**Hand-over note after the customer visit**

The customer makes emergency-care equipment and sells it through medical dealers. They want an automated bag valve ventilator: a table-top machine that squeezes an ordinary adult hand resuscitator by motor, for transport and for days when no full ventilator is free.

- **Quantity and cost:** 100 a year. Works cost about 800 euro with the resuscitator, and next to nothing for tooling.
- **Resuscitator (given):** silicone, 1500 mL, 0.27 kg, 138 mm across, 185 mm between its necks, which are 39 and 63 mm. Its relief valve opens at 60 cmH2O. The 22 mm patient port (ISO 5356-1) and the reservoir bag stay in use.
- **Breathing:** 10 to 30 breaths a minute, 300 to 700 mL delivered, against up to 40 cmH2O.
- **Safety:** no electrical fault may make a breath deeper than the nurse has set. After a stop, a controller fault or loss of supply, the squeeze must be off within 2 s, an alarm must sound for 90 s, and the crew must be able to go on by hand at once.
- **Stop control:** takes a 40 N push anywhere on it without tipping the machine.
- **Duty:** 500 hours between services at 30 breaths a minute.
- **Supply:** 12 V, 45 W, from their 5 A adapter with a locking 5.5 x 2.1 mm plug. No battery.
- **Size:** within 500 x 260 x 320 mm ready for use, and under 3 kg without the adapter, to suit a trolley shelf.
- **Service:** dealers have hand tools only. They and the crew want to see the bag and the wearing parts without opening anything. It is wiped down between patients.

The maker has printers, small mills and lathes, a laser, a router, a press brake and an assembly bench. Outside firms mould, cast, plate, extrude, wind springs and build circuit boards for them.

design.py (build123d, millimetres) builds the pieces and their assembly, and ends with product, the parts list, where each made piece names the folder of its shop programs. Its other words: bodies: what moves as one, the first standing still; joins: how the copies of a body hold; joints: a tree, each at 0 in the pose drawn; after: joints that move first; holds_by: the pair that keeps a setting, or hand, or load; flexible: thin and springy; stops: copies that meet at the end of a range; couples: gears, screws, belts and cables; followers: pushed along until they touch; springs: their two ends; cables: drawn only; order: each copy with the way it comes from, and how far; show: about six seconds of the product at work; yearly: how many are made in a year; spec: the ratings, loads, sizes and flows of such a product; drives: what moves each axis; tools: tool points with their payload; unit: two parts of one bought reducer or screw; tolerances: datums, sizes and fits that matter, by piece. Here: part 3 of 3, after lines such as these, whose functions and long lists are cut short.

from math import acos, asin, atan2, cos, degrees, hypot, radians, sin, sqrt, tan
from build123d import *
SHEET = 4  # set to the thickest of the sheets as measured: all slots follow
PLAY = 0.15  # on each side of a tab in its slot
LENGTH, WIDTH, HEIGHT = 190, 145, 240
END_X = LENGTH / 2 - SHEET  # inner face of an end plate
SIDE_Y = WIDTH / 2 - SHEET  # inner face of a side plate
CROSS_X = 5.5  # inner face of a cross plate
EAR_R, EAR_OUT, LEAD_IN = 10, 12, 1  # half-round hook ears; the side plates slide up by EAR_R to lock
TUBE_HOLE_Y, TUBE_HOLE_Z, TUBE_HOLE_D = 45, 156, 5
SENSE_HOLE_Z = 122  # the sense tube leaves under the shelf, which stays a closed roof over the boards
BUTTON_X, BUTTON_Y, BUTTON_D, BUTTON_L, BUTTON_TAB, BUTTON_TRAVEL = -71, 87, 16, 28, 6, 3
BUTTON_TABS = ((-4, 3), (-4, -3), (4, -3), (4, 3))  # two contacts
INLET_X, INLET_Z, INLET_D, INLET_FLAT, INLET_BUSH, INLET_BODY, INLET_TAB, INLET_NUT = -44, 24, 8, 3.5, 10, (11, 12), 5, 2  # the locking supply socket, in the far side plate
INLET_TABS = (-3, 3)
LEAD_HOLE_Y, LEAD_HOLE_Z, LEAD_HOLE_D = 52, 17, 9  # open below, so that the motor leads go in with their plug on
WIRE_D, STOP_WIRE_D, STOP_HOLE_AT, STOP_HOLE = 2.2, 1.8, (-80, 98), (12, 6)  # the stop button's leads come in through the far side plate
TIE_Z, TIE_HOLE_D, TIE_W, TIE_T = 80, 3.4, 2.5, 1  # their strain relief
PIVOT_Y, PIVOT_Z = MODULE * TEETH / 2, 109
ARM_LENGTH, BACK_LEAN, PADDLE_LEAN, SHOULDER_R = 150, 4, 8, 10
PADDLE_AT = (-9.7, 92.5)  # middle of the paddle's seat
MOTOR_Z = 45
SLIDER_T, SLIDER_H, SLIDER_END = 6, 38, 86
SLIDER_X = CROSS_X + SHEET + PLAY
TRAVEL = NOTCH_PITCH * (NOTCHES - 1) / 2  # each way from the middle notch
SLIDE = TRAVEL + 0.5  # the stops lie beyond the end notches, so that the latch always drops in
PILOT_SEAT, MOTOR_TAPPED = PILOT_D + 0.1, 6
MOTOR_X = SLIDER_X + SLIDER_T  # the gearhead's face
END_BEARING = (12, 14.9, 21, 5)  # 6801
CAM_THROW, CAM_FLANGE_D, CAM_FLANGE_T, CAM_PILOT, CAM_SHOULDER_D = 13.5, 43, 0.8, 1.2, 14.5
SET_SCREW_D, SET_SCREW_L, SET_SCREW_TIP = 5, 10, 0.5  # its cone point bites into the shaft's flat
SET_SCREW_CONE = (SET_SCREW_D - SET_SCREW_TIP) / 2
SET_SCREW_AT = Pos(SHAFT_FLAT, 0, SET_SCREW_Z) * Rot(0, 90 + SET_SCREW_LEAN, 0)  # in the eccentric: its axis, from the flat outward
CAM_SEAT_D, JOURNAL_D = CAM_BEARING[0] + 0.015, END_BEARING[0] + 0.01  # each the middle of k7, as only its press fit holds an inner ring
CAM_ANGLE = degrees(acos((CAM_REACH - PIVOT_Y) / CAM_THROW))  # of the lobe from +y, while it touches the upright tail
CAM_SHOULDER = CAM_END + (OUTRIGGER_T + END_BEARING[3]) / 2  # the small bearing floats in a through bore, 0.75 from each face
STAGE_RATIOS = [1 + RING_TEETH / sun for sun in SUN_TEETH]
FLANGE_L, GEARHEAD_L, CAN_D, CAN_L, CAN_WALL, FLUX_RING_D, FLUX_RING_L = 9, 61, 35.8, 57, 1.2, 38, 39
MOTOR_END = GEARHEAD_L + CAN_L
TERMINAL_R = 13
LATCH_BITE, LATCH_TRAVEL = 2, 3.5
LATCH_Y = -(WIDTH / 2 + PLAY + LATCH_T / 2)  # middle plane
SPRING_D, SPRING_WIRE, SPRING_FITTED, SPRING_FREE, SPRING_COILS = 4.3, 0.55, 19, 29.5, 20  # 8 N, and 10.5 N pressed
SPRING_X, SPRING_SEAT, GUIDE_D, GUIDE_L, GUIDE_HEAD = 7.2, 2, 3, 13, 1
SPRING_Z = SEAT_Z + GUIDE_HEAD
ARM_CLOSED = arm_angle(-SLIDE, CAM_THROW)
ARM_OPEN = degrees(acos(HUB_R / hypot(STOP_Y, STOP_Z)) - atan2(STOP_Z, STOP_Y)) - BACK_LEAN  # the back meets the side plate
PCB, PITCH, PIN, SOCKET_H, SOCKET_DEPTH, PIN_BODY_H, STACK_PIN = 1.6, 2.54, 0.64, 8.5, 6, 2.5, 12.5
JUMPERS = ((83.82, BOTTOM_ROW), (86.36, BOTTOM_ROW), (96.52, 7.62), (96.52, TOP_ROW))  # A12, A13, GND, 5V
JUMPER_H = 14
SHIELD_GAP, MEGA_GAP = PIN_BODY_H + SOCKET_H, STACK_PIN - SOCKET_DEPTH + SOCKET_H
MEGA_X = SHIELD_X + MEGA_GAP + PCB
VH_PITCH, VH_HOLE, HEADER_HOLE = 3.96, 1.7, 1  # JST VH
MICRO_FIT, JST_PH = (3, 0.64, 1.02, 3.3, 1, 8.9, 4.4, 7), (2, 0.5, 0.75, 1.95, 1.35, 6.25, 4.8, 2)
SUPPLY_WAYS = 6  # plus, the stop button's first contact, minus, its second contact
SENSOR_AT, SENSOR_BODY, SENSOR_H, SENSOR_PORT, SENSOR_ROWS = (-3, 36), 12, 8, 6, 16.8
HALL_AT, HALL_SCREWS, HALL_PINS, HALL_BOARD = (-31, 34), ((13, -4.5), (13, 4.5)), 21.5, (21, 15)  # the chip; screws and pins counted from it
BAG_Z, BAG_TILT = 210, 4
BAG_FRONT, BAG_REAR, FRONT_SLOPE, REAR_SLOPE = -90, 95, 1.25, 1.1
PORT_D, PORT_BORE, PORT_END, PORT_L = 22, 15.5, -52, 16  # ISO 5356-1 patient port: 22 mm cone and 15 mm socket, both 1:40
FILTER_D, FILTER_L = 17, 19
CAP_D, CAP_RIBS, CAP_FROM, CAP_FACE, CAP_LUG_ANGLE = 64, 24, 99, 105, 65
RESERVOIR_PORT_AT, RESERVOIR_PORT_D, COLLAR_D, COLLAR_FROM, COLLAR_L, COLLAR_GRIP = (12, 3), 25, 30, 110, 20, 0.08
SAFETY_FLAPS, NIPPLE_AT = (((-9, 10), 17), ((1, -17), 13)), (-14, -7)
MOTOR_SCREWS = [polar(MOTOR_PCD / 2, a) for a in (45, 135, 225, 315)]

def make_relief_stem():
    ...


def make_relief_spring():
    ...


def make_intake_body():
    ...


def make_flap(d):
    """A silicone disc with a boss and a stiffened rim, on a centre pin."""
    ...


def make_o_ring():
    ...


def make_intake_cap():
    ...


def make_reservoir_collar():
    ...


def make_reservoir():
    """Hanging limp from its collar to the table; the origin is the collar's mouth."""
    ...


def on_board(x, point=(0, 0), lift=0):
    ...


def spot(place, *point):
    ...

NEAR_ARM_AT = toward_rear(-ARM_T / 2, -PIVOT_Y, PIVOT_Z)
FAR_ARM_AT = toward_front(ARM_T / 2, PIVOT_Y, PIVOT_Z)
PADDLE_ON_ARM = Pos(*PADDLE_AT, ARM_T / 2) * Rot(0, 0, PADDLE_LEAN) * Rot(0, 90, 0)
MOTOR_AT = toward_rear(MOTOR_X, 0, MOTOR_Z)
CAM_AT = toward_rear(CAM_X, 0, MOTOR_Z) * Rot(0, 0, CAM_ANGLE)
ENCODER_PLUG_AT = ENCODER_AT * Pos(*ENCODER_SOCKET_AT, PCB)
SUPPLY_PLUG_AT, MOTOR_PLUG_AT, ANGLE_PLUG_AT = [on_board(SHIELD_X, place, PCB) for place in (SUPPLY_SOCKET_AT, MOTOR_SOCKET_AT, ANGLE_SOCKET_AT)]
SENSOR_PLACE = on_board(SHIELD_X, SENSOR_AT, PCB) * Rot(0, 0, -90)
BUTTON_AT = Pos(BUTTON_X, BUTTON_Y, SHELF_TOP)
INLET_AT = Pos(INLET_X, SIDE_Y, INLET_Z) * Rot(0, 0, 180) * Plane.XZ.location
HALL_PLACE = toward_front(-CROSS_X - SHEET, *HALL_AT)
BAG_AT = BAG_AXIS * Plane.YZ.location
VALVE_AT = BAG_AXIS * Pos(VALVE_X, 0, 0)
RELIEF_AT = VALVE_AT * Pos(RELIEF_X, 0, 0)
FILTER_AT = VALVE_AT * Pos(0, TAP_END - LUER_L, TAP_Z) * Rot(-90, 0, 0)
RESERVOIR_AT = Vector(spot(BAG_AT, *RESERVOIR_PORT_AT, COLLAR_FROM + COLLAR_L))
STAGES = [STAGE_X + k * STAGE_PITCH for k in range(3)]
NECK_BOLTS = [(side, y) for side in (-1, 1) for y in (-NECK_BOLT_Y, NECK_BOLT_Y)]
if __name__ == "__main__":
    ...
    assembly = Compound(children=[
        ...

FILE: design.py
        RELIEF_AT * make_relief_stem(),  # Relief stem-1
        RELIEF_AT * Pos(0, 0, 12) * make_relief_spring(),  # Relief spring-1
        BAG_AT * make_intake_body(),  # Intake body-1
        BAG_AT * Pos(0, 0, BAG_REAR - 2) * make_flap(32),  # Intake flap-1
        BAG_AT * Pos(0, 0, CAP_FROM + 2) * make_o_ring(),  # Intake seal-1
        BAG_AT * make_intake_cap(),  # Intake cap-1
        BAG_AT * Pos(*SAFETY_FLAPS[0][0], CAP_FACE) * Rot(180, 0, 0) * make_flap(SAFETY_FLAPS[0][1]),  # Overflow flap-1
        BAG_AT * Pos(*SAFETY_FLAPS[1][0], CAP_FACE - 2) * make_flap(SAFETY_FLAPS[1][1]),  # Air inlet flap-1
        BAG_AT * Pos(*RESERVOIR_PORT_AT, COLLAR_FROM) * make_reservoir_collar(),  # Reservoir collar-1
        Pos(RESERVOIR_AT) * make_reservoir(),  # Reservoir-1
    ])


# ================================================================ product
def copies(name, *numbers):
    return [f"{name}-{n}" for n in numbers]


def made(name, material, finish):
    return {name: {"folder": name.lower().replace(" ", "_"), "material": material, "finish": finish}}


def unit(bought, **parts):
    """The parts of one bought unit: name = (material, finish, grams)."""
    return {name.replace("_", " "): {"bought": bought, "material": m, "finish": f, "grams": g} for name, (m, f, g) in parts.items()}


def threads(d, pitch, top, bottom, places=((0, 0),), male=False):
    return [{"male": male, "d": d, "pitch": pitch, "from": [x, y, top], "to": [x, y, bottom]} for x, y in places]


def step(*put, way=None, travel=40, **more):
    return {"put": list(put), **({"from": way, "travel": travel} if way else {}), **more}


def lead(d, finish, *points):
    return {"d": d, "finish": finish, "through": [[body, list(place), list(way)] for body, place, way in points]}


def plug_pin(place, kind, k):
    """Where a wire leaves a keyed plug, k pitches from its middle."""
    return spot(place, k * kind[0], -kind[5] - kind[7], kind[6] / 2)


def motor_lead(side, finish, *loop):
    """From a terminal round a slack loop, through the window and both cross plates, to the motor plug."""
    y = LEAD_HOLE_Y + 1.4 * side
    return lead(WIRE_D, finish, ("slider", spot(MOTOR_AT, side * TERMINAL_R, 0, MOTOR_END + 6), REAR), *loop,
                ("frame", (END_X + 2, 37 + 1.4 * side, 44), (-1, 0.05, 0.4)), ("frame", (66, 38 + 1.4 * side, 52), FRONT),
                ("frame", (CROSS_X + SHEET + 8, y, LEAD_HOLE_Z), FRONT), ("frame", (-CROSS_X - SHEET - 3, y, LEAD_HOLE_Z), FRONT),
                ("frame", (-52, 16 + 2 * side, 27), (-1, -0.6, 0.1)), ("frame", spot(MOTOR_PLUG_AT, -side * VH_PITCH / 2, -16.1, 4.25), UP))


def supply_pin(way):
    """Where the wire of this way, counted from 1, leaves the supply plug."""
    return plug_pin(SUPPLY_PLUG_AT, MICRO_FIT, (SUPPLY_WAYS + 1) / 2 - way)


def supply_lead(way, tab, finish):
    """From the supply plug down and round to a tab of the inlet."""
    x, y, z = spot(INLET_AT, tab, 0, -INLET_BODY[1] - INLET_TAB)
    return lead(WIRE_D, finish, ("frame", supply_pin(way), DOWN), ("frame", (x - 12, supply_pin(way)[1] - 2, z - 2), REAR), ("frame", (x, y, z), FAR))


def stop_lead(k, way, finish):
    """From the supply plug round a drip loop, up the far side plate through the cable tie, and out to a tab of the button."""
    x, y = STOP_HOLE_AT[0] + (k - 1.5) * STOP_WIRE_D, SIDE_Y - STOP_WIRE_D / 2 - 0.05
    return lead(STOP_WIRE_D, finish, ("frame", supply_pin(way), DOWN), ("frame", (x - 2, supply_pin(way)[1] + 10, 30), FAR), ("frame", (x, y - 2, 52), (0, 0.2, 1)),
                *[("frame", (x, y, z), UP) for z in (TIE_Z - TIE_W, STOP_HOLE_AT[1] - STOP_HOLE[1] / 2)], ("frame", (x, WIDTH / 2 + 1, STOP_HOLE_AT[1]), FAR),
                ("frame", spot(BUTTON_AT, *BUTTON_TABS[k], -BUTTON_L - BUTTON_TAB), UP))


def jumper_wire(k, pin, finish, *loop):
    return lead(1.3, finish, ("frame", spot(on_board(MEGA_X, JUMPERS[k], PCB + SOCKET_H + JUMPER_H)), FRONT), *[("frame", *point) for point in loop],
                ("frame", spot(HALL_PLACE, HALL_PINS, (pin - 1.5) * PITCH, PCB + PIN_BODY_H + JUMPER_H), REAR))


def arm_steps(arm, n):
    return [step(arm), step(f"Arm bush-{2 * n - 1}", way=FRONT), step(f"Arm bush-{2 * n}", way=REAR),
            step(f"Paddle-{n}", way=[0, (3 - 2 * n) * cos(radians(PADDLE_LEAN)), sin(radians(PADDLE_LEAN))], travel=12)]


def neck_bolt_steps(n, side):
    outside, inside = [side, 0, 0], [-side, 0, 0]
    return [{"group": f"bolt {n}", "steps": [step(f"Neck bolt-{n}"), step(f"Head nut-{n}", way=inside, travel=30)]}, step(f"@bolt {n}", way=outside),
            step(f"Neck washer-{n}", way=inside, travel=15), step(f"Neck nut-{n}", way=inside, travel=15)]


REAR, FRONT, FAR, NEAR, UP, DOWN = [1, 0, 0], [-1, 0, 0], [0, 1, 0], [0, -1, 0], [0, 0, 1], [0, 0, -1]
BAG_WAY = [cos(radians(BAG_TILT)), 0, sin(radians(BAG_TILT))]
STEEL, SMOKE, CLEAR = "steel C45", "#3c3c4c plastic", "clear"
# Loads at 40 cmH2O; an ordinary breath gives half of them, and the relief valve's 60 cmH2O half as much again
UPRIGHT_FORCE, PADDLE_FORCE = 43, 61  # N on a paddle with the arms upright, and at the end of the deepest breath: 5.6 N m an arm, 223 N on tail and latch, 1.7 N m at the eccentric
# The arms' teeth run in PFPE grease, which doesn't craze polycarbonate
# The outrigger's 6801 takes 0.7 of the tail's force and the gearhead's shaft 0.3: 69 N, of the 80 N that it may bear for good
RATED_RPM = 62  # 85 idle; the arms close in half a second at the quickest
RATED_TORQUE, PEAK_TORQUE = 1.8, 2.9

GEARMOTOR = unit("planetary gear motor 36GP-555, 12 V 26 W, 71:1, 85 rpm",
                 Gearhead_flange=("aluminium 6061-T6", "aluminium", 21), Output_bearing=("bearing steel 100Cr6", "steel", 4), Ring_gear=(STEEL, "#17181c paint", 140),
                 Output_shaft=(STEEL, "steel", 33), Middle_carrier=(STEEL, "steel", 22), First_carrier=(STEEL, "steel", 22), Small_planet=(STEEL, "steel", 3), Large_planet=(STEEL, "steel", 5),
                 Motor_can=("steel DC01", "zinc steel", 58), Flux_ring=("steel DC01", "zinc steel", 36), Motor_magnet=("ferrite", "dark grey plastic", 22),
                 Motor_rotor=("electrical steel M400-50A", "copper", 80), Motor_end_cap=("steel DC01", "zinc steel", 11), Motor_brush=("brass C260", "brass", 1))
GEARMOTOR["Gearhead flange"]["threads"] = threads(3, 0.5, 0, MOTOR_TAPPED, MOTOR_SCREWS)
KEYPAD = unit("LCD keypad shield 16 x 2, 5 V", Keypad_shield=("FR4", "#141a26 plastic", 24), Display_board=("FR4", "#14523a plastic", 9),
              Display=("glass", "#0e0e1c plastic", 21), Backlight=("acrylic", "white plastic", 0.2), Contrast_trimmer=("PBT-GF30", "#1846b4 plastic", 1))
STOP_BUTTON = unit("emergency stop button 16 mm, latching, turn to release, 2 NC contacts 5 A", Stop_switch=("PA6-GF30", "black plastic", 7), Stop_head=("PA6", "#c8201e plastic", 4))
STOP_BUTTON["Stop switch"]["threads"] = threads(BUTTON_D, 1, 0, -12, male=True)
RESUSCITATOR = unit("adult silicone resuscitator 1500 mL with 60 cmH2O relief valve",
                    Bag=("silicone", "#dadee9 plastic", 185), Neck_connector=("PC", "#6f97cf plastic", 9), Valve_housing=("PPSU", SMOKE, 24), Valve_cap=("PPSU", "#2c3440 plastic", 14),
                    Duckbill=("silicone", "#3f8f8f plastic", 1.5), Exhalation_disc=("silicone", "#3f8f8f plastic", 0.5), Relief_cap=("PPSU", SMOKE, 3), Relief_stem=("PPSU", SMOKE, 2),
                    Relief_spring=("stainless spring steel 301", "stainless steel", 0.4), Intake_body=("PPSU", "#6a7f9c plastic", 14), Intake_flap=("silicone", "#3f8f8f plastic", 1),
                    Intake_seal=("rubber EPDM", "black rubber", 0.4), Intake_cap=("PPSU", "#3a4246 plastic", 18), Overflow_flap=("silicone", "#7f9794 plastic", 0.3),
                    Air_inlet_flap=("silicone", "#7f9794 plastic", 0.2))

SLIDER_BODY = ["Slider-1", "Rack-1", "Guide shoe-1", *copies("Motor screw", 1, 2, 3, 4), "Outrigger-1", *copies("Outrigger screw", 1, 2), "End outer ring-1",
               "Encoder module-1", *copies("Encoder spacer", 1, 2), *copies("Encoder screw", 1, 2), "Encoder plug-2"]
SOLDERED = ["Power socket-1", "Supply socket-1", "Encoder socket-1", "Pressure sensor-1"]
KEY_SWITCHES, SHELVES = copies("Key switch", 1, 2, 3, 4, 5), ["Front shelf-1", "Shelf-1"]
MOTOR_CASE = ["Gearhead flange-1", *copies("Output bearing", 1, 2), "Ring gear-1", "Motor can-1", "Flux ring-1", *copies("Motor magnet", 1, 2), "Motor end cap-1", *copies("Motor brush", 1, 2)]
OUTPUT = ["Output shaft-1", *copies("Small planet", 1, 2, 3)]
MIDDLE_STAGE, FIRST_STAGE = ["Middle carrier-1", *copies("Small planet", 4, 5, 6)], ["First carrier-1", *copies("Large planet", 1, 2, 3)]
STACKING = ["Ten-way header-1", *copies("Eight-way header", 1, 2), "Six-way header-1"]
PADDLE_MIDDLES = [spot(place * PADDLE_ON_ARM, 0, 0, SHEET) for place in (NEAR_ARM_AT, FAR_ARM_AT)]

product = {
    "name": "Automated bag valve ventilator",
    "yearly": 100,
    "pieces": {
        **made("Side plate", "aluminium 6061-T6", "aluminium"),  # each breath loads its slot corners, where a wipe with alcohol would crack clear sheet
        **{k: v for name in ("Far side plate", "Patient end plate", "Motor end plate", "Front cross plate", "Rear cross plate", "Roof bar", "Shelf", "Front shelf",
                             "Small neck plate", "Large neck plate", "Paddle") for k, v in made(name, "PETG", CLEAR).items()},
        **{k: v for name in ("Slider", "Near arm", "Far arm") for k, v in made(name, "PC", CLEAR).items()},
        **{k: v for name in ("Rack", "Eccentric", "Outrigger") for k, v in made(name, "aluminium 6061-T6", "aluminium").items()},
        **made("Guide shoe", "mild steel S235", "blackened steel"),
        **made("Latch", "stainless steel 304", "stainless steel"),
        **made("Arm bush", "acetal (POM)", "#e6e6e0 plastic"),
        **made("Pivot sleeve", "stainless steel 303", "stainless steel"),
        **made("Spring guide", "brass C360", "brass"),
        **made("Latch spring", "stainless steel 304", "stainless steel"),
        **made("Driver shield", "FR4", "#16181a plastic"),
        "Neck bolt": {"bought": "ISO4762 M6x25", "finish": "steel"},
        "Head nut": {"bought": "ISO4035 M6"},
        "Neck washer": {"bought": "ISO7089 M6"},
        "Neck nut": {"bought": "ISO7040 M6"},
        "Pivot bolt": {"bought": "ISO4762 M5x30", "finish": "zinc steel"},
        "Pivot washer": {"bought": "ISO7089 M5"},
        "Pivot nut": {"bought": "ISO7040 M5"},  # tightened to 2 N m: the washers bear on the sleeve's ends, at 100 MPa
        "Motor screw": {"bought": "ISO10642 M3x14"},  # with a nylon locking patch: liquid thread lock would craze the slider
        "Outrigger screw": {"bought": "ISO4762 M4x25"},  # with a locking patch; tightened once the bearing has centred the outrigger on the shaft
        # with a locking patch; at 3 N m it clamps the shaft with 3 kN, and holds 6 N m either way without lash
        "Set screw": {"bought": "socket set screw M5x10, cone point, ISO 4027", "material": "alloy steel 42CrMo4", "finish": "blackened steel", "grams": 1.1,
                      "threads": threads(SET_SCREW_D, 0.8, 0, SET_SCREW_CONE - SET_SCREW_L, male=True)},
        "Roof screw": {"bought": "ISO7045 M2x8"},
        "Encoder screw": {"bought": "ISO7045 M2x8"},
        "Display screw": {"bought": "ISO7045 M2x20"},
        "Display nut": {"bought": "ISO4032 M2"},
        "Shield screw": {"bought": "ISO7045 M2x6"},
        "Controller screw": {"bought": "ISO7045 M2.5x6"},
        **{f"{name} spacer": {"bought": "plain spacer 2.2 x 4 x 3", "material": "PA6", "finish": "white plastic", "grams": 0.03} for name in ("Display", "Encoder")},
        "Shield post": {"bought": "hex spacer M2 x 11, tapped through", "material": "brass C360", "finish": "brass", "grams": 1, "threads": threads(2, 0.4, 0, SHIELD_GAP)},
        "Controller post": {"bought": "hex spacer M2.5 x 15, tapped through", "material": "PA6", "finish": "black plastic", "grams": 0.2, "threads": threads(2.5, 0.45, 0, MEGA_GAP)},
        "Stop nut": {"bought": "panel nut M16 x 1", "material": "PA6-GF30", "finish": "black plastic", "grams": 0.5, "threads": threads(BUTTON_D, 1, 0, 3)},
        "Inlet nut": {"bought": "panel nut M8 x 0.75", "material": "brass C360", "finish": "steel", "grams": 0.9, "threads": threads(INLET_D, 0.75, 0, INLET_NUT)},
        "Key switch": {"bought": "tactile switch 6 x 6 x 14, 12 V 50 mA", "material": "PA6", "finish": "black plastic", "grams": 0.35},
        "Hall screw": {"bought": "ISO7045 M2x6"},
        "Hall washer": {"bought": "ISO7089 M2"},
        "Cable tie": {"bought": "cable tie 100 x 2.5", "material": "PA6", "finish": "white plastic", "grams": 0.1, "flexible": True},
        "Tail magnet": {"bought": "MAGNET 6x3"},
        "Encoder magnet": {"bought": "MAGNET 8x3"},  # magnetised across its diameter
        "End inner ring": {"bought": "BEARING 6801"}, "End outer ring": {"bought": "BEARING 6801"},
        **unit("ball bearing 6808-2RS C3, 40 x 52 x 7", Cam_inner_ring=("bearing steel 100Cr6", "steel", 12), Cam_outer_ring=("bearing steel 100Cr6", "steel", 20)),
        **GEARMOTOR, **KEYPAD, **RESUSCITATOR, **STOP_BUTTON,
        **unit("hydrophobic disc filter 13 mm, 0.2 micron PTFE, Luer", Sense_filter=("PP", CLEAR, 1)),
        **unit("oxygen reservoir bag 2500 mL with 25 mm collar", Reservoir_collar=("PC", "#0c0c0e plastic", 6), Reservoir=("PVC", "#c9cbc2 plastic", 32)),
        **unit("Arduino Mega 2560, 7 to 12 V", Controller=("FR4", "#16181c plastic", 33), USB_socket=("steel DC01", "steel", 4)),
        **{f"{word}-way header": {"bought": f"stacking header 1 x {ways}, 2.54 mm", "material": "PBT-GF30", "finish": "#e0b82a plastic", "grams": ways / 6}
           for word, ways in (("Ten", 10), ("Eight", 8), ("Six", 6))},
        **unit("JST VH header B2PS-VH, 10 A", Power_socket=("PA6", "white plastic", 0.7)),
        **unit("JST VH plug VHR-2N, 10 A", Power_plug=("PA6", "white plastic", 0.8)),
        **unit("Micro-Fit 3.0 header 43650-0600, 5 A", Supply_socket=("PA6", "black plastic", 1.3)),
        **unit("Micro-Fit 3.0 plug 43645-0600, 5 A", Supply_plug=("PA6", "black plastic", 1.6)),
        **unit("JST PH header S3B-PH-K", Encoder_socket=("PA6", "white plastic", 0.2)),
        **unit("JST PH plug PHR-3", Encoder_plug=("PA6", "white plastic", 0.2)),
        **unit("magnetic angle encoder module AS5600, 5 V, analogue output", Encoder_module=("FR4", "#16181c plastic", 2)),
        **unit("pressure sensor MPXV7007GP, 5 V, -7 to 7 kPa", Pressure_sensor=("PPS-GF40", "black plastic", 1.5)),
        **unit("jumper wire pin plug, 2.54 mm", Jumper_plug=("PA6", "black plastic", 0.2)),
        **unit("Hall sensor module 49E, 5 V", Hall_module=("FR4", "#16181c plastic", 2)),
        **unit("keyed 4-way socket plug, 2.54 mm", Hall_plug=("PA6", "black plastic", 0.6)),
        "Supply inlet": {"bought": "locking DC power jack 5.5 x 2.1 for panels, 12 V 5 A", "material": "brass C360", "finish": "steel", "grams": 5, "threads": threads(INLET_D, 0.75, 0, INLET_BUSH, male=True)},
    },
    "tolerances": {"Eccentric": {"features": [{"at": at, "size": "js7", "ra": 0.8} for at in ([CAM_THROW, CAM_SEAT_D / 2, 0], [0, JOURNAL_D / 2, CAM_SHOULDER - END_BEARING[3] / 2])]}},
    "bodies": {
        "frame": ["Side plate-1", "Far side plate-1"],
        "latch": ["Latch-1"],
        "slider": SLIDER_BODY + MOTOR_CASE,
        "eccentric": ["Eccentric-1", "Set screw-1", "Cam inner ring-1", "End inner ring-1", "Encoder magnet-1", *OUTPUT],
        "cam ring": ["Cam outer ring-1"],
        "stop head": ["Stop head-1"],
        "middle stage": MIDDLE_STAGE,
        "first stage": FIRST_STAGE,
        "rotor": ["Motor rotor-1"],
        "near arm": ["Near arm-1", "Paddle-1", *copies("Arm bush", 1, 2), "Tail magnet-1"],
        "far arm": ["Far arm-1", "Paddle-2", *copies("Arm bush", 3, 4)],
    },
    "joins": [
        ["Paddle-1", "Near arm-1", "glue"], ["Paddle-2", "Far arm-1", "glue"], ["Tail magnet-1", "Near arm-1", "glue"],  # epoxy: solvent would craze both plastics
        ["Rack-1", "Slider-1", "glue"], ["Encoder magnet-1", "Eccentric-1", "glue"],
        ["Cam inner ring-1", "Eccentric-1", "press"], ["End inner ring-1", "Eccentric-1", "press"],
        *[[part, "Driver shield-1", "solder"] for part in (*STACKING, *SOLDERED)], *[[key, "Keypad shield-1", "solder"] for key in KEY_SWITCHES],
        *[[header, board, "press"] for header in STACKING for board in ("Keypad shield-1", "Controller-1")],
        *[[f"{name} plug-1", f"{name} socket-1", "press"] for name in ("Power", "Supply", "Encoder")], ["Encoder plug-2", "Encoder module-1", "press"],
        *[[plug, "Controller-1", "press"] for plug in copies("Jumper plug", 1, 2, 3, 4)],
        ["Hall plug-1", "Hall module-1", "press"],
        ["Reservoir collar-1", "Intake cap-1", "press"], ["Sense filter-1", "Valve cap-1", "press"],
        ["Cable tie-1", "Far side plate-1", "tie"],
        *[["Bag-1", shelf, "rests"] for shelf in SHELVES],
    ],
    "joints": [
        {"name": "latch", "type": "slide", "on": "frame", "moves": "latch", "at": [SLIDER_X + SLIDER_T / 2, LATCH_Y, MOTOR_Z], "axis": DOWN, "range": [0, LATCH_TRAVEL]},
        {"name": "depth", "type": "slide", "on": "frame", "moves": "slider", "at": [SLIDER_X + SLIDER_T / 2, 0, MOTOR_Z], "axis": NEAR, "range": [-SLIDE, SLIDE],
         "after": {"latch": LATCH_TRAVEL}, "holds_by": ["Latch-1", "Rack-1"]},
        # the lobe passes under the shaft as it closes the arms, where the tail's lever is longest; the controller reverses it to let an over-pressure off
        {"name": "eccentric", "type": "hinge", "on": "slider", "moves": "eccentric", "at": [MOTOR_X + 4, 0, MOTOR_Z], "axis": FRONT},
        {"name": "cam ring", "type": "hinge", "on": "eccentric", "moves": "cam ring", "at": spot(CAM_AT, CAM_THROW, 0, 0), "axis": FRONT},
        {"name": "stop", "type": "slide", "on": "frame", "moves": "stop head", "at": spot(BUTTON_AT, 0, 0, 3), "axis": DOWN, "range": [0, BUTTON_TRAVEL], "holds_by": ["Stop head-1", "Stop switch-1"]},
        {"name": "middle stage", "type": "hinge", "on": "slider", "moves": "middle stage", "at": [MOTOR_X + STAGES[1] + 2, 0, MOTOR_Z], "axis": FRONT},
        {"name": "first stage", "type": "hinge", "on": "slider", "moves": "first stage", "at": [MOTOR_X + STAGES[2] + 2, 0, MOTOR_Z], "axis": FRONT},
        {"name": "rotor", "type": "hinge", "on": "slider", "moves": "rotor", "at": [MOTOR_X + GEARHEAD_L, 0, MOTOR_Z], "axis": FRONT},
        # the arms close as far as the eccentric can push them; a hand can close them a degree more, until the paddles meet on the bag
        {"name": "near arm", "type": "hinge", "on": "frame", "moves": "near arm", "at": [0, -PIVOT_Y, PIVOT_Z], "axis": FRONT, "range": [-ARM_OPEN, ARM_CLOSED]},
        {"name": "far arm", "type": "hinge", "on": "frame", "moves": "far arm", "at": [0, PIVOT_Y, PIVOT_Z], "axis": FRONT, "range": [-ARM_CLOSED, ARM_OPEN]},
    ],
    "stops": [
        {"joint": "latch", "at": 0, "between": ["Latch-1", "Rear cross plate-1"]},
        {"joint": "latch", "at": LATCH_TRAVEL, "between": ["Latch-1", "Spring guide-1"]},
        *[{"joint": "depth", "at": end, "between": ["Guide shoe-1", "Rear cross plate-1"]} for end in (-SLIDE, SLIDE)],
        *[{"joint": "stop", "at": end, "between": ["Stop head-1", "Stop switch-1"]} for end in (0, BUTTON_TRAVEL)],
        {"joint": "near arm", "at": -ARM_OPEN, "between": ["Near arm-1", "Side plate-1"]},
    ],
    "couples": [
        {"follows": "far arm", "drive": "near arm", "ratio": -1, "between": ["Far arm-1", "Near arm-1"]},
        {"follows": "middle stage", "drive": "eccentric", "ratio": STAGE_RATIOS[0], "between": ["Middle carrier-1", "Output shaft-1"], "unit": True},
        {"follows": "first stage", "drive": "middle stage", "ratio": STAGE_RATIOS[1], "between": ["First carrier-1", "Middle carrier-1"], "unit": True},
        {"follows": "rotor", "drive": "first stage", "ratio": STAGE_RATIOS[2], "between": ["Motor rotor-1", "First carrier-1"], "unit": True},
    ],
    "followers": [{"joint": "near arm", "between": ["Near arm-1", "Cam outer ring-1"], "toward": -1}],  # the bag pushes the arms open
    "springs": [{"copy": "Latch spring-1", "from": ["frame", [SPRING_X, LATCH_Y, SPRING_Z]], "to": ["latch", [SPRING_X, LATCH_Y, SPRING_Z + SPRING_FITTED]]},
                {"copy": "Bag-1", "from": ["near arm", PADDLE_MIDDLES[0]], "to": ["far arm", PADDLE_MIDDLES[1]]}],
    "drives": [{"joint": "eccentric", "by": ["Gearhead flange-1", "Output shaft-1"], "rated": RATED_TORQUE, "peak": PEAK_TORQUE, "speed": RATED_RPM * 6, "brake": False}],
    "tools": [{"on": f"Paddle-{n + 1}", "at": middle, "payload_kg": PADDLE_FORCE / 10} for n, middle in enumerate(PADDLE_MIDDLES)],
    # Rails: 12 V 5 A from the plug-in adapter, whose plug screws on the inlet, by a red and black pair (0.75 mm2) to J1. Series diodes block crossed poles. From there:
    #   motor rail, through both contacts of the stop button in series (J1, 0.5 mm2) and an electronic fuse of 4.15 A to the bridge; logic rail, through a resettable fuse of 0.5 A to the Mega's VIN.
    #   A short on the motor rail and the logic together stay under the adapter's 5 A, so that a motor fault leaves display and alarm alive.
    #   5 V 0.12 A from the Mega's regulator: display, keys, pressure sensor, Hall module and alarm, and 0.1 A at first into the store, a capacitor of 1.5 F that is ready after three minutes.
    #   5 V 10 mA from a charge pump, which runs on that rail or on the store: encoder and bridge logic.
    # Motor: MOSFET bridge (5 A; forward D12, back D11, interlocked by a decoder), J2, red and black pair (0.75 mm2). A comparator chops the current at 3.3 A; the shunt is read on A3. It has no brake.
    # Stop button: it latches and cuts the motor rail (read on D2). It is also the off switch: press it, then unplug; the alarm sounds until the store has run down.
    # Start lock: a comparator on the store holds the electronic fuse open until the store is full.
    # Watchdog: the program toggles D3. If that stops, the electronic fuse cuts the motor rail within 0.2 s and the alarm sounds.
    # Parking: after stop button, watchdog or loss of supply, two comparators on the encoder turn the eccentric away from its top, at 4 V from the store and without the controller.
    #   The paddles let go within 0.7 s and stand open within 1.6 s, so that the patient can always breathe out.
    # Alarm: buzzer and red lamp, raised by D13 or by the watchdog. If the supply fails, the store keeps them going for over 120 s after parking.
    # Encoder: the eccentric's angle on A1, by J3 and a three-core lead; it is programmed to give 10 to 90 % of its supply over a turn, from the top of the stroke in the middle notch.
    # Hall module: A12 (blue), A13 (orange), GND (black) and 5 V (grey); the angle at which the tail passes it tells the notch.
    # Pressure sensor: A2, with a 2.5 x 4 silicone tube to the filter on the patient port. Display and keys: D4 to D10 and A0, through the headers.
    "cables": [
        motor_lead(-1, "black rubber", ("slider", (158, -2, 30), (0, 0.6, -0.8)), ("frame", (138, 27, 23), (-0.85, 0.45, 0.2))),
        motor_lead(1, "#d0202a plastic", ("slider", (160, 15, 34), (0.1, 0.2, -1)), ("frame", (139, 30, 26), (-0.85, 0.45, 0.2))),
        supply_lead(1, INLET_TABS[0], "#d0202a plastic"),
        supply_lead(4, INLET_TABS[1], "black rubber"),
        jumper_wire(0, 3, "#1c5cc0 plastic", ((-86, -54, 54), NEAR), ((-70, -64, 46), (1, 0, -0.2)), ((-48, -58, 42), (1, 0.5, -0.3))),
        jumper_wire(1, 2, "#f0845a plastic", ((-84, -55, 49), (0, -1, -0.3)), ((-68, -65, 43), (1, 0, -0.3)), ((-48, -59, 37), (1, 0.5, -0.1))),
        jumper_wire(2, 1, "black rubber", ((-83, -61, 48), (0, -0.3, -1)), ((-68, -62, 38), (1, 0.1, -0.3)), ((-48, -56, 33), (1, 0.4, 0))),
        jumper_wire(3, 0, "#70747a plastic", ((-87, -60, 84), DOWN), ((-87, -59, 48), DOWN), ((-66, -58, 31), (1, 0.2, -0.1))),
        *[stop_lead(k, way, finish) for k, (way, finish) in enumerate(((2, "#d0202a plastic"), (3, "#d0202a plastic"), (5, "#70747a plastic"), (6, "#70747a plastic")))],
        lead(2.6, "black rubber", ("slider", plug_pin(ENCODER_PLUG_AT, JST_PH, 0), DOWN), ("frame", (-34, 18, 6), (-0.6, 0.8, 0)), ("frame", (-62, 48, 12), (-0.7, 0.6, 0.5)),
             ("frame", plug_pin(ANGLE_PLUG_AT, JST_PH, 0), UP)),
        lead(4, CLEAR, ("frame", spot(SENSOR_PLACE, -SENSOR_BODY / 2 - SENSOR_PORT, 0, SENSOR_H / 2), UP), *[("frame", (x, TUBE_HOLE_Y, SENSE_HOLE_Z), FRONT) for x in (-END_X, -LENGTH / 2 - 2)],
             ("frame", (-116, 48, SENSE_HOLE_Z - 3), (-1, 0.2, 0)), ("frame", (-150, 54, 148), (-0.6, 0, 1)), ("frame", spot(FILTER_AT, 0, 0, FILTER_L), NEAR)),  # with a drip loop outside
    ],
    "order": [
        step(*MOTOR_CASE, *OUTPUT, *MIDDLE_STAGE, *FIRST_STAGE, "Motor rotor-1"),
        {"group": "slide", "steps": [step("Slider-1"), step("Rack-1", way=FRONT)]},
        step("@slide", way=FRONT), step("Guide shoe-1", way=FRONT), step(*copies("Motor screw", 1, 2, 3, 4), way=FRONT),
        step("Rear cross plate-1", way=FRONT),
        # both bearings are pressed on by their inner rings, with the eccentric's back flat on the anvil, so that the gearhead bears none of it
        {"group": "cam", "steps": [step("Eccentric-1"), step("Cam inner ring-1", "Cam outer ring-1", way=FRONT), step("End inner ring-1", "End outer ring-1", way=FRONT)]},
        # a forked feeler between flange and shoe sets the eccentric's gap while the set screw is tightened
        step("@cam", way=FRONT), step("Set screw-1", way=list(Plane(CAM_AT * SET_SCREW_AT).z_dir)), step("Encoder magnet-1", way=FRONT),
        step("Outrigger-1", way=FRONT), step(*copies("Outrigger screw", 1, 2), way=FRONT),
        {"group": "near", "steps": [*arm_steps("Near arm-1", 1), step("Tail magnet-1", way=FRONT)]}, step("@near", way=FRONT, travel=60),
        {"group": "far", "steps": arm_steps("Far arm-1", 2)}, step("@far", way=FRONT, travel=60),
        step(*copies("Pivot sleeve", 1, 2), way=FRONT),
        {"group": "front", "steps": [step("Front cross plate-1"), step("Hall module-1", way=FRONT), step(*copies("Hall washer", 1, 2), way=FRONT), step(*copies("Hall screw", 1, 2), way=FRONT)]},
        step("@front", way=FRONT),
        step(*copies("Pivot washer", 1, 2), way=FRONT), step(*copies("Pivot bolt", 1, 2), way=FRONT),

        step(*copies("Pivot washer", 3, 4), way=REAR), step(*copies("Pivot nut", 1, 2), way=REAR),
        step(*copies("Encoder spacer", 1, 2), way=FRONT), step("Encoder module-1", way=FRONT), step(*copies("Encoder screw", 1, 2), way=FRONT),
        step("Hall plug-1", way=FRONT), step("Encoder plug-2", way=DOWN, travel=12),
        step("Front shelf-1", way=FRONT), step("Shelf-1", way=REAR),
        {"group": "shield", "steps": [
            step("Driver shield-1"), step(*STACKING, *SOLDERED, way=FRONT), step(*copies("Controller post", 1, 2, 3), way=REAR), step(*copies("Controller screw", 1, 2, 3), way=FRONT)]},
        {"group": "keypad", "steps": [step(*[f"{name}-1" for name in KEYPAD]), *[step(key, way=FRONT, travel=20) for key in KEY_SWITCHES]]},  # its five low keys are unsoldered first
        {"group": "panel", "steps": [
            step("Patient end plate-1"), step(*copies("Display screw", 1, 2, 3, 4), way=FRONT), step(*copies("Display spacer", 1, 2, 3, 4), way=REAR),
            step("@keypad", way=REAR), step(*copies("Shield post", 1, 2, 3), "Display nut-1", way=REAR),
            step("@shield", way=REAR), step(*copies("Shield screw", 1, 2, 3), way=REAR),
            step("Controller-1", "USB socket-1", way=REAR), step(*copies("Controller screw", 4, 5, 6), way=REAR),
            step("Power plug-1", "Supply plug-1", "Encoder plug-1", way=DOWN, travel=20)]},
        step("@panel", way=FRONT, travel=60),
        step("Jumper plug-1", "Jumper plug-3", "Jumper plug-4", path=[[-8, 0, 0], [0, -40, 0]]), step("Jumper plug-2", path=[[-8, 0, 0], [0, 0, -20], [0, -40, 0]]),
        step("Motor end plate-1", way=REAR, travel=70),
        {"group": "far side", "steps": [step("Far side plate-1"), step("Supply inlet-1", way=NEAR), step("Inlet nut-1", way=FAR)]},
        # the frame stands on blocks while the side plates go on low and rise into their hooks
        step("Side plate-1", path=[[0, 0, -EAR_R - PLAY], [0, -60, 0]]), step("@far side", path=[[0, 0, -EAR_R - PLAY], [0, 45, 0]]),
        step("Stop switch-1", "Stop head-1", way=UP, travel=45), step("Stop nut-1", way=DOWN), step("Cable tie-1", in_place="tied"),
        step("Roof bar-1", way=FAR, travel=WIDTH + 10), step("Roof screw-1", way=REAR, travel=20),
        step("Latch-1", path=[[0, 0, -EAR_R - PLAY], [0, -60, 0]]),
        {"group": "coil", "steps": [step("Latch spring-1"), step("Spring guide-1", way=DOWN, travel=25)]}, step("@coil", path=[[0, 0, SPRING_SEAT + PLAY], [0, -20, 0]]),
        step(*[f"{name}-1" for name in RESUSCITATOR], way=UP, travel=150),
        step("Small neck plate-1", path=[[SHEET + 2 * PLAY, 0, 0], [0, 0, 70]]), step("Large neck plate-1", path=[[-SHEET - 2 * PLAY, 0, 0], [0, 0, 70]]),
        *[each for n, (side, _) in enumerate(NECK_BOLTS, 1) for each in neck_bolt_steps(n, side)],
        step("Reservoir collar-1", "Reservoir-1", way=BAG_WAY), step("Sense filter-1", way=FAR, travel=15),
    ],
    "show": [
        {"move": {"eccentric": 360 + CAM_ANGLE, "cam ring": -360 - CAM_ANGLE}, "seconds": 2.2, "steady": True},
        {"move": {"latch": LATCH_TRAVEL}, "seconds": 0.3}, {"move": {"depth": TRAVEL}, "seconds": 0.6}, {"move": {"latch": 0}, "seconds": 0.3},
        {"move": {"eccentric": 1080 + CAM_ANGLE, "cam ring": -1080 - CAM_ANGLE}, "seconds": 3.2, "steady": True},
    ],
    "spec": {
        "grams": 2250,
        "volts": 12, "watts": 45,
        "flows": [{"of": "air", "bar": 0.06, "in": spot(BAG_AT, 0, 0, BAG_REAR - 8), "out": spot(VALVE_AT, 0, 0, PORT_END + 2), "bore": 4}],  # from the intake flap to the patient
        "work": [{"drive": "eccentric", "by": "motor", "out": "near arm", "travel": 23, "newtons": UPRIGHT_FORCE * PADDLE_AT[1] * 2, "rated": RATED_TORQUE * 1000}],
        "loads": [{"on": f"Paddle-{n + 1}", "newtons": PADDLE_FORCE, "way": way, "at": PADDLE_MIDDLES[n]} for n, way in enumerate((NEAR, FAR))],
    },
}
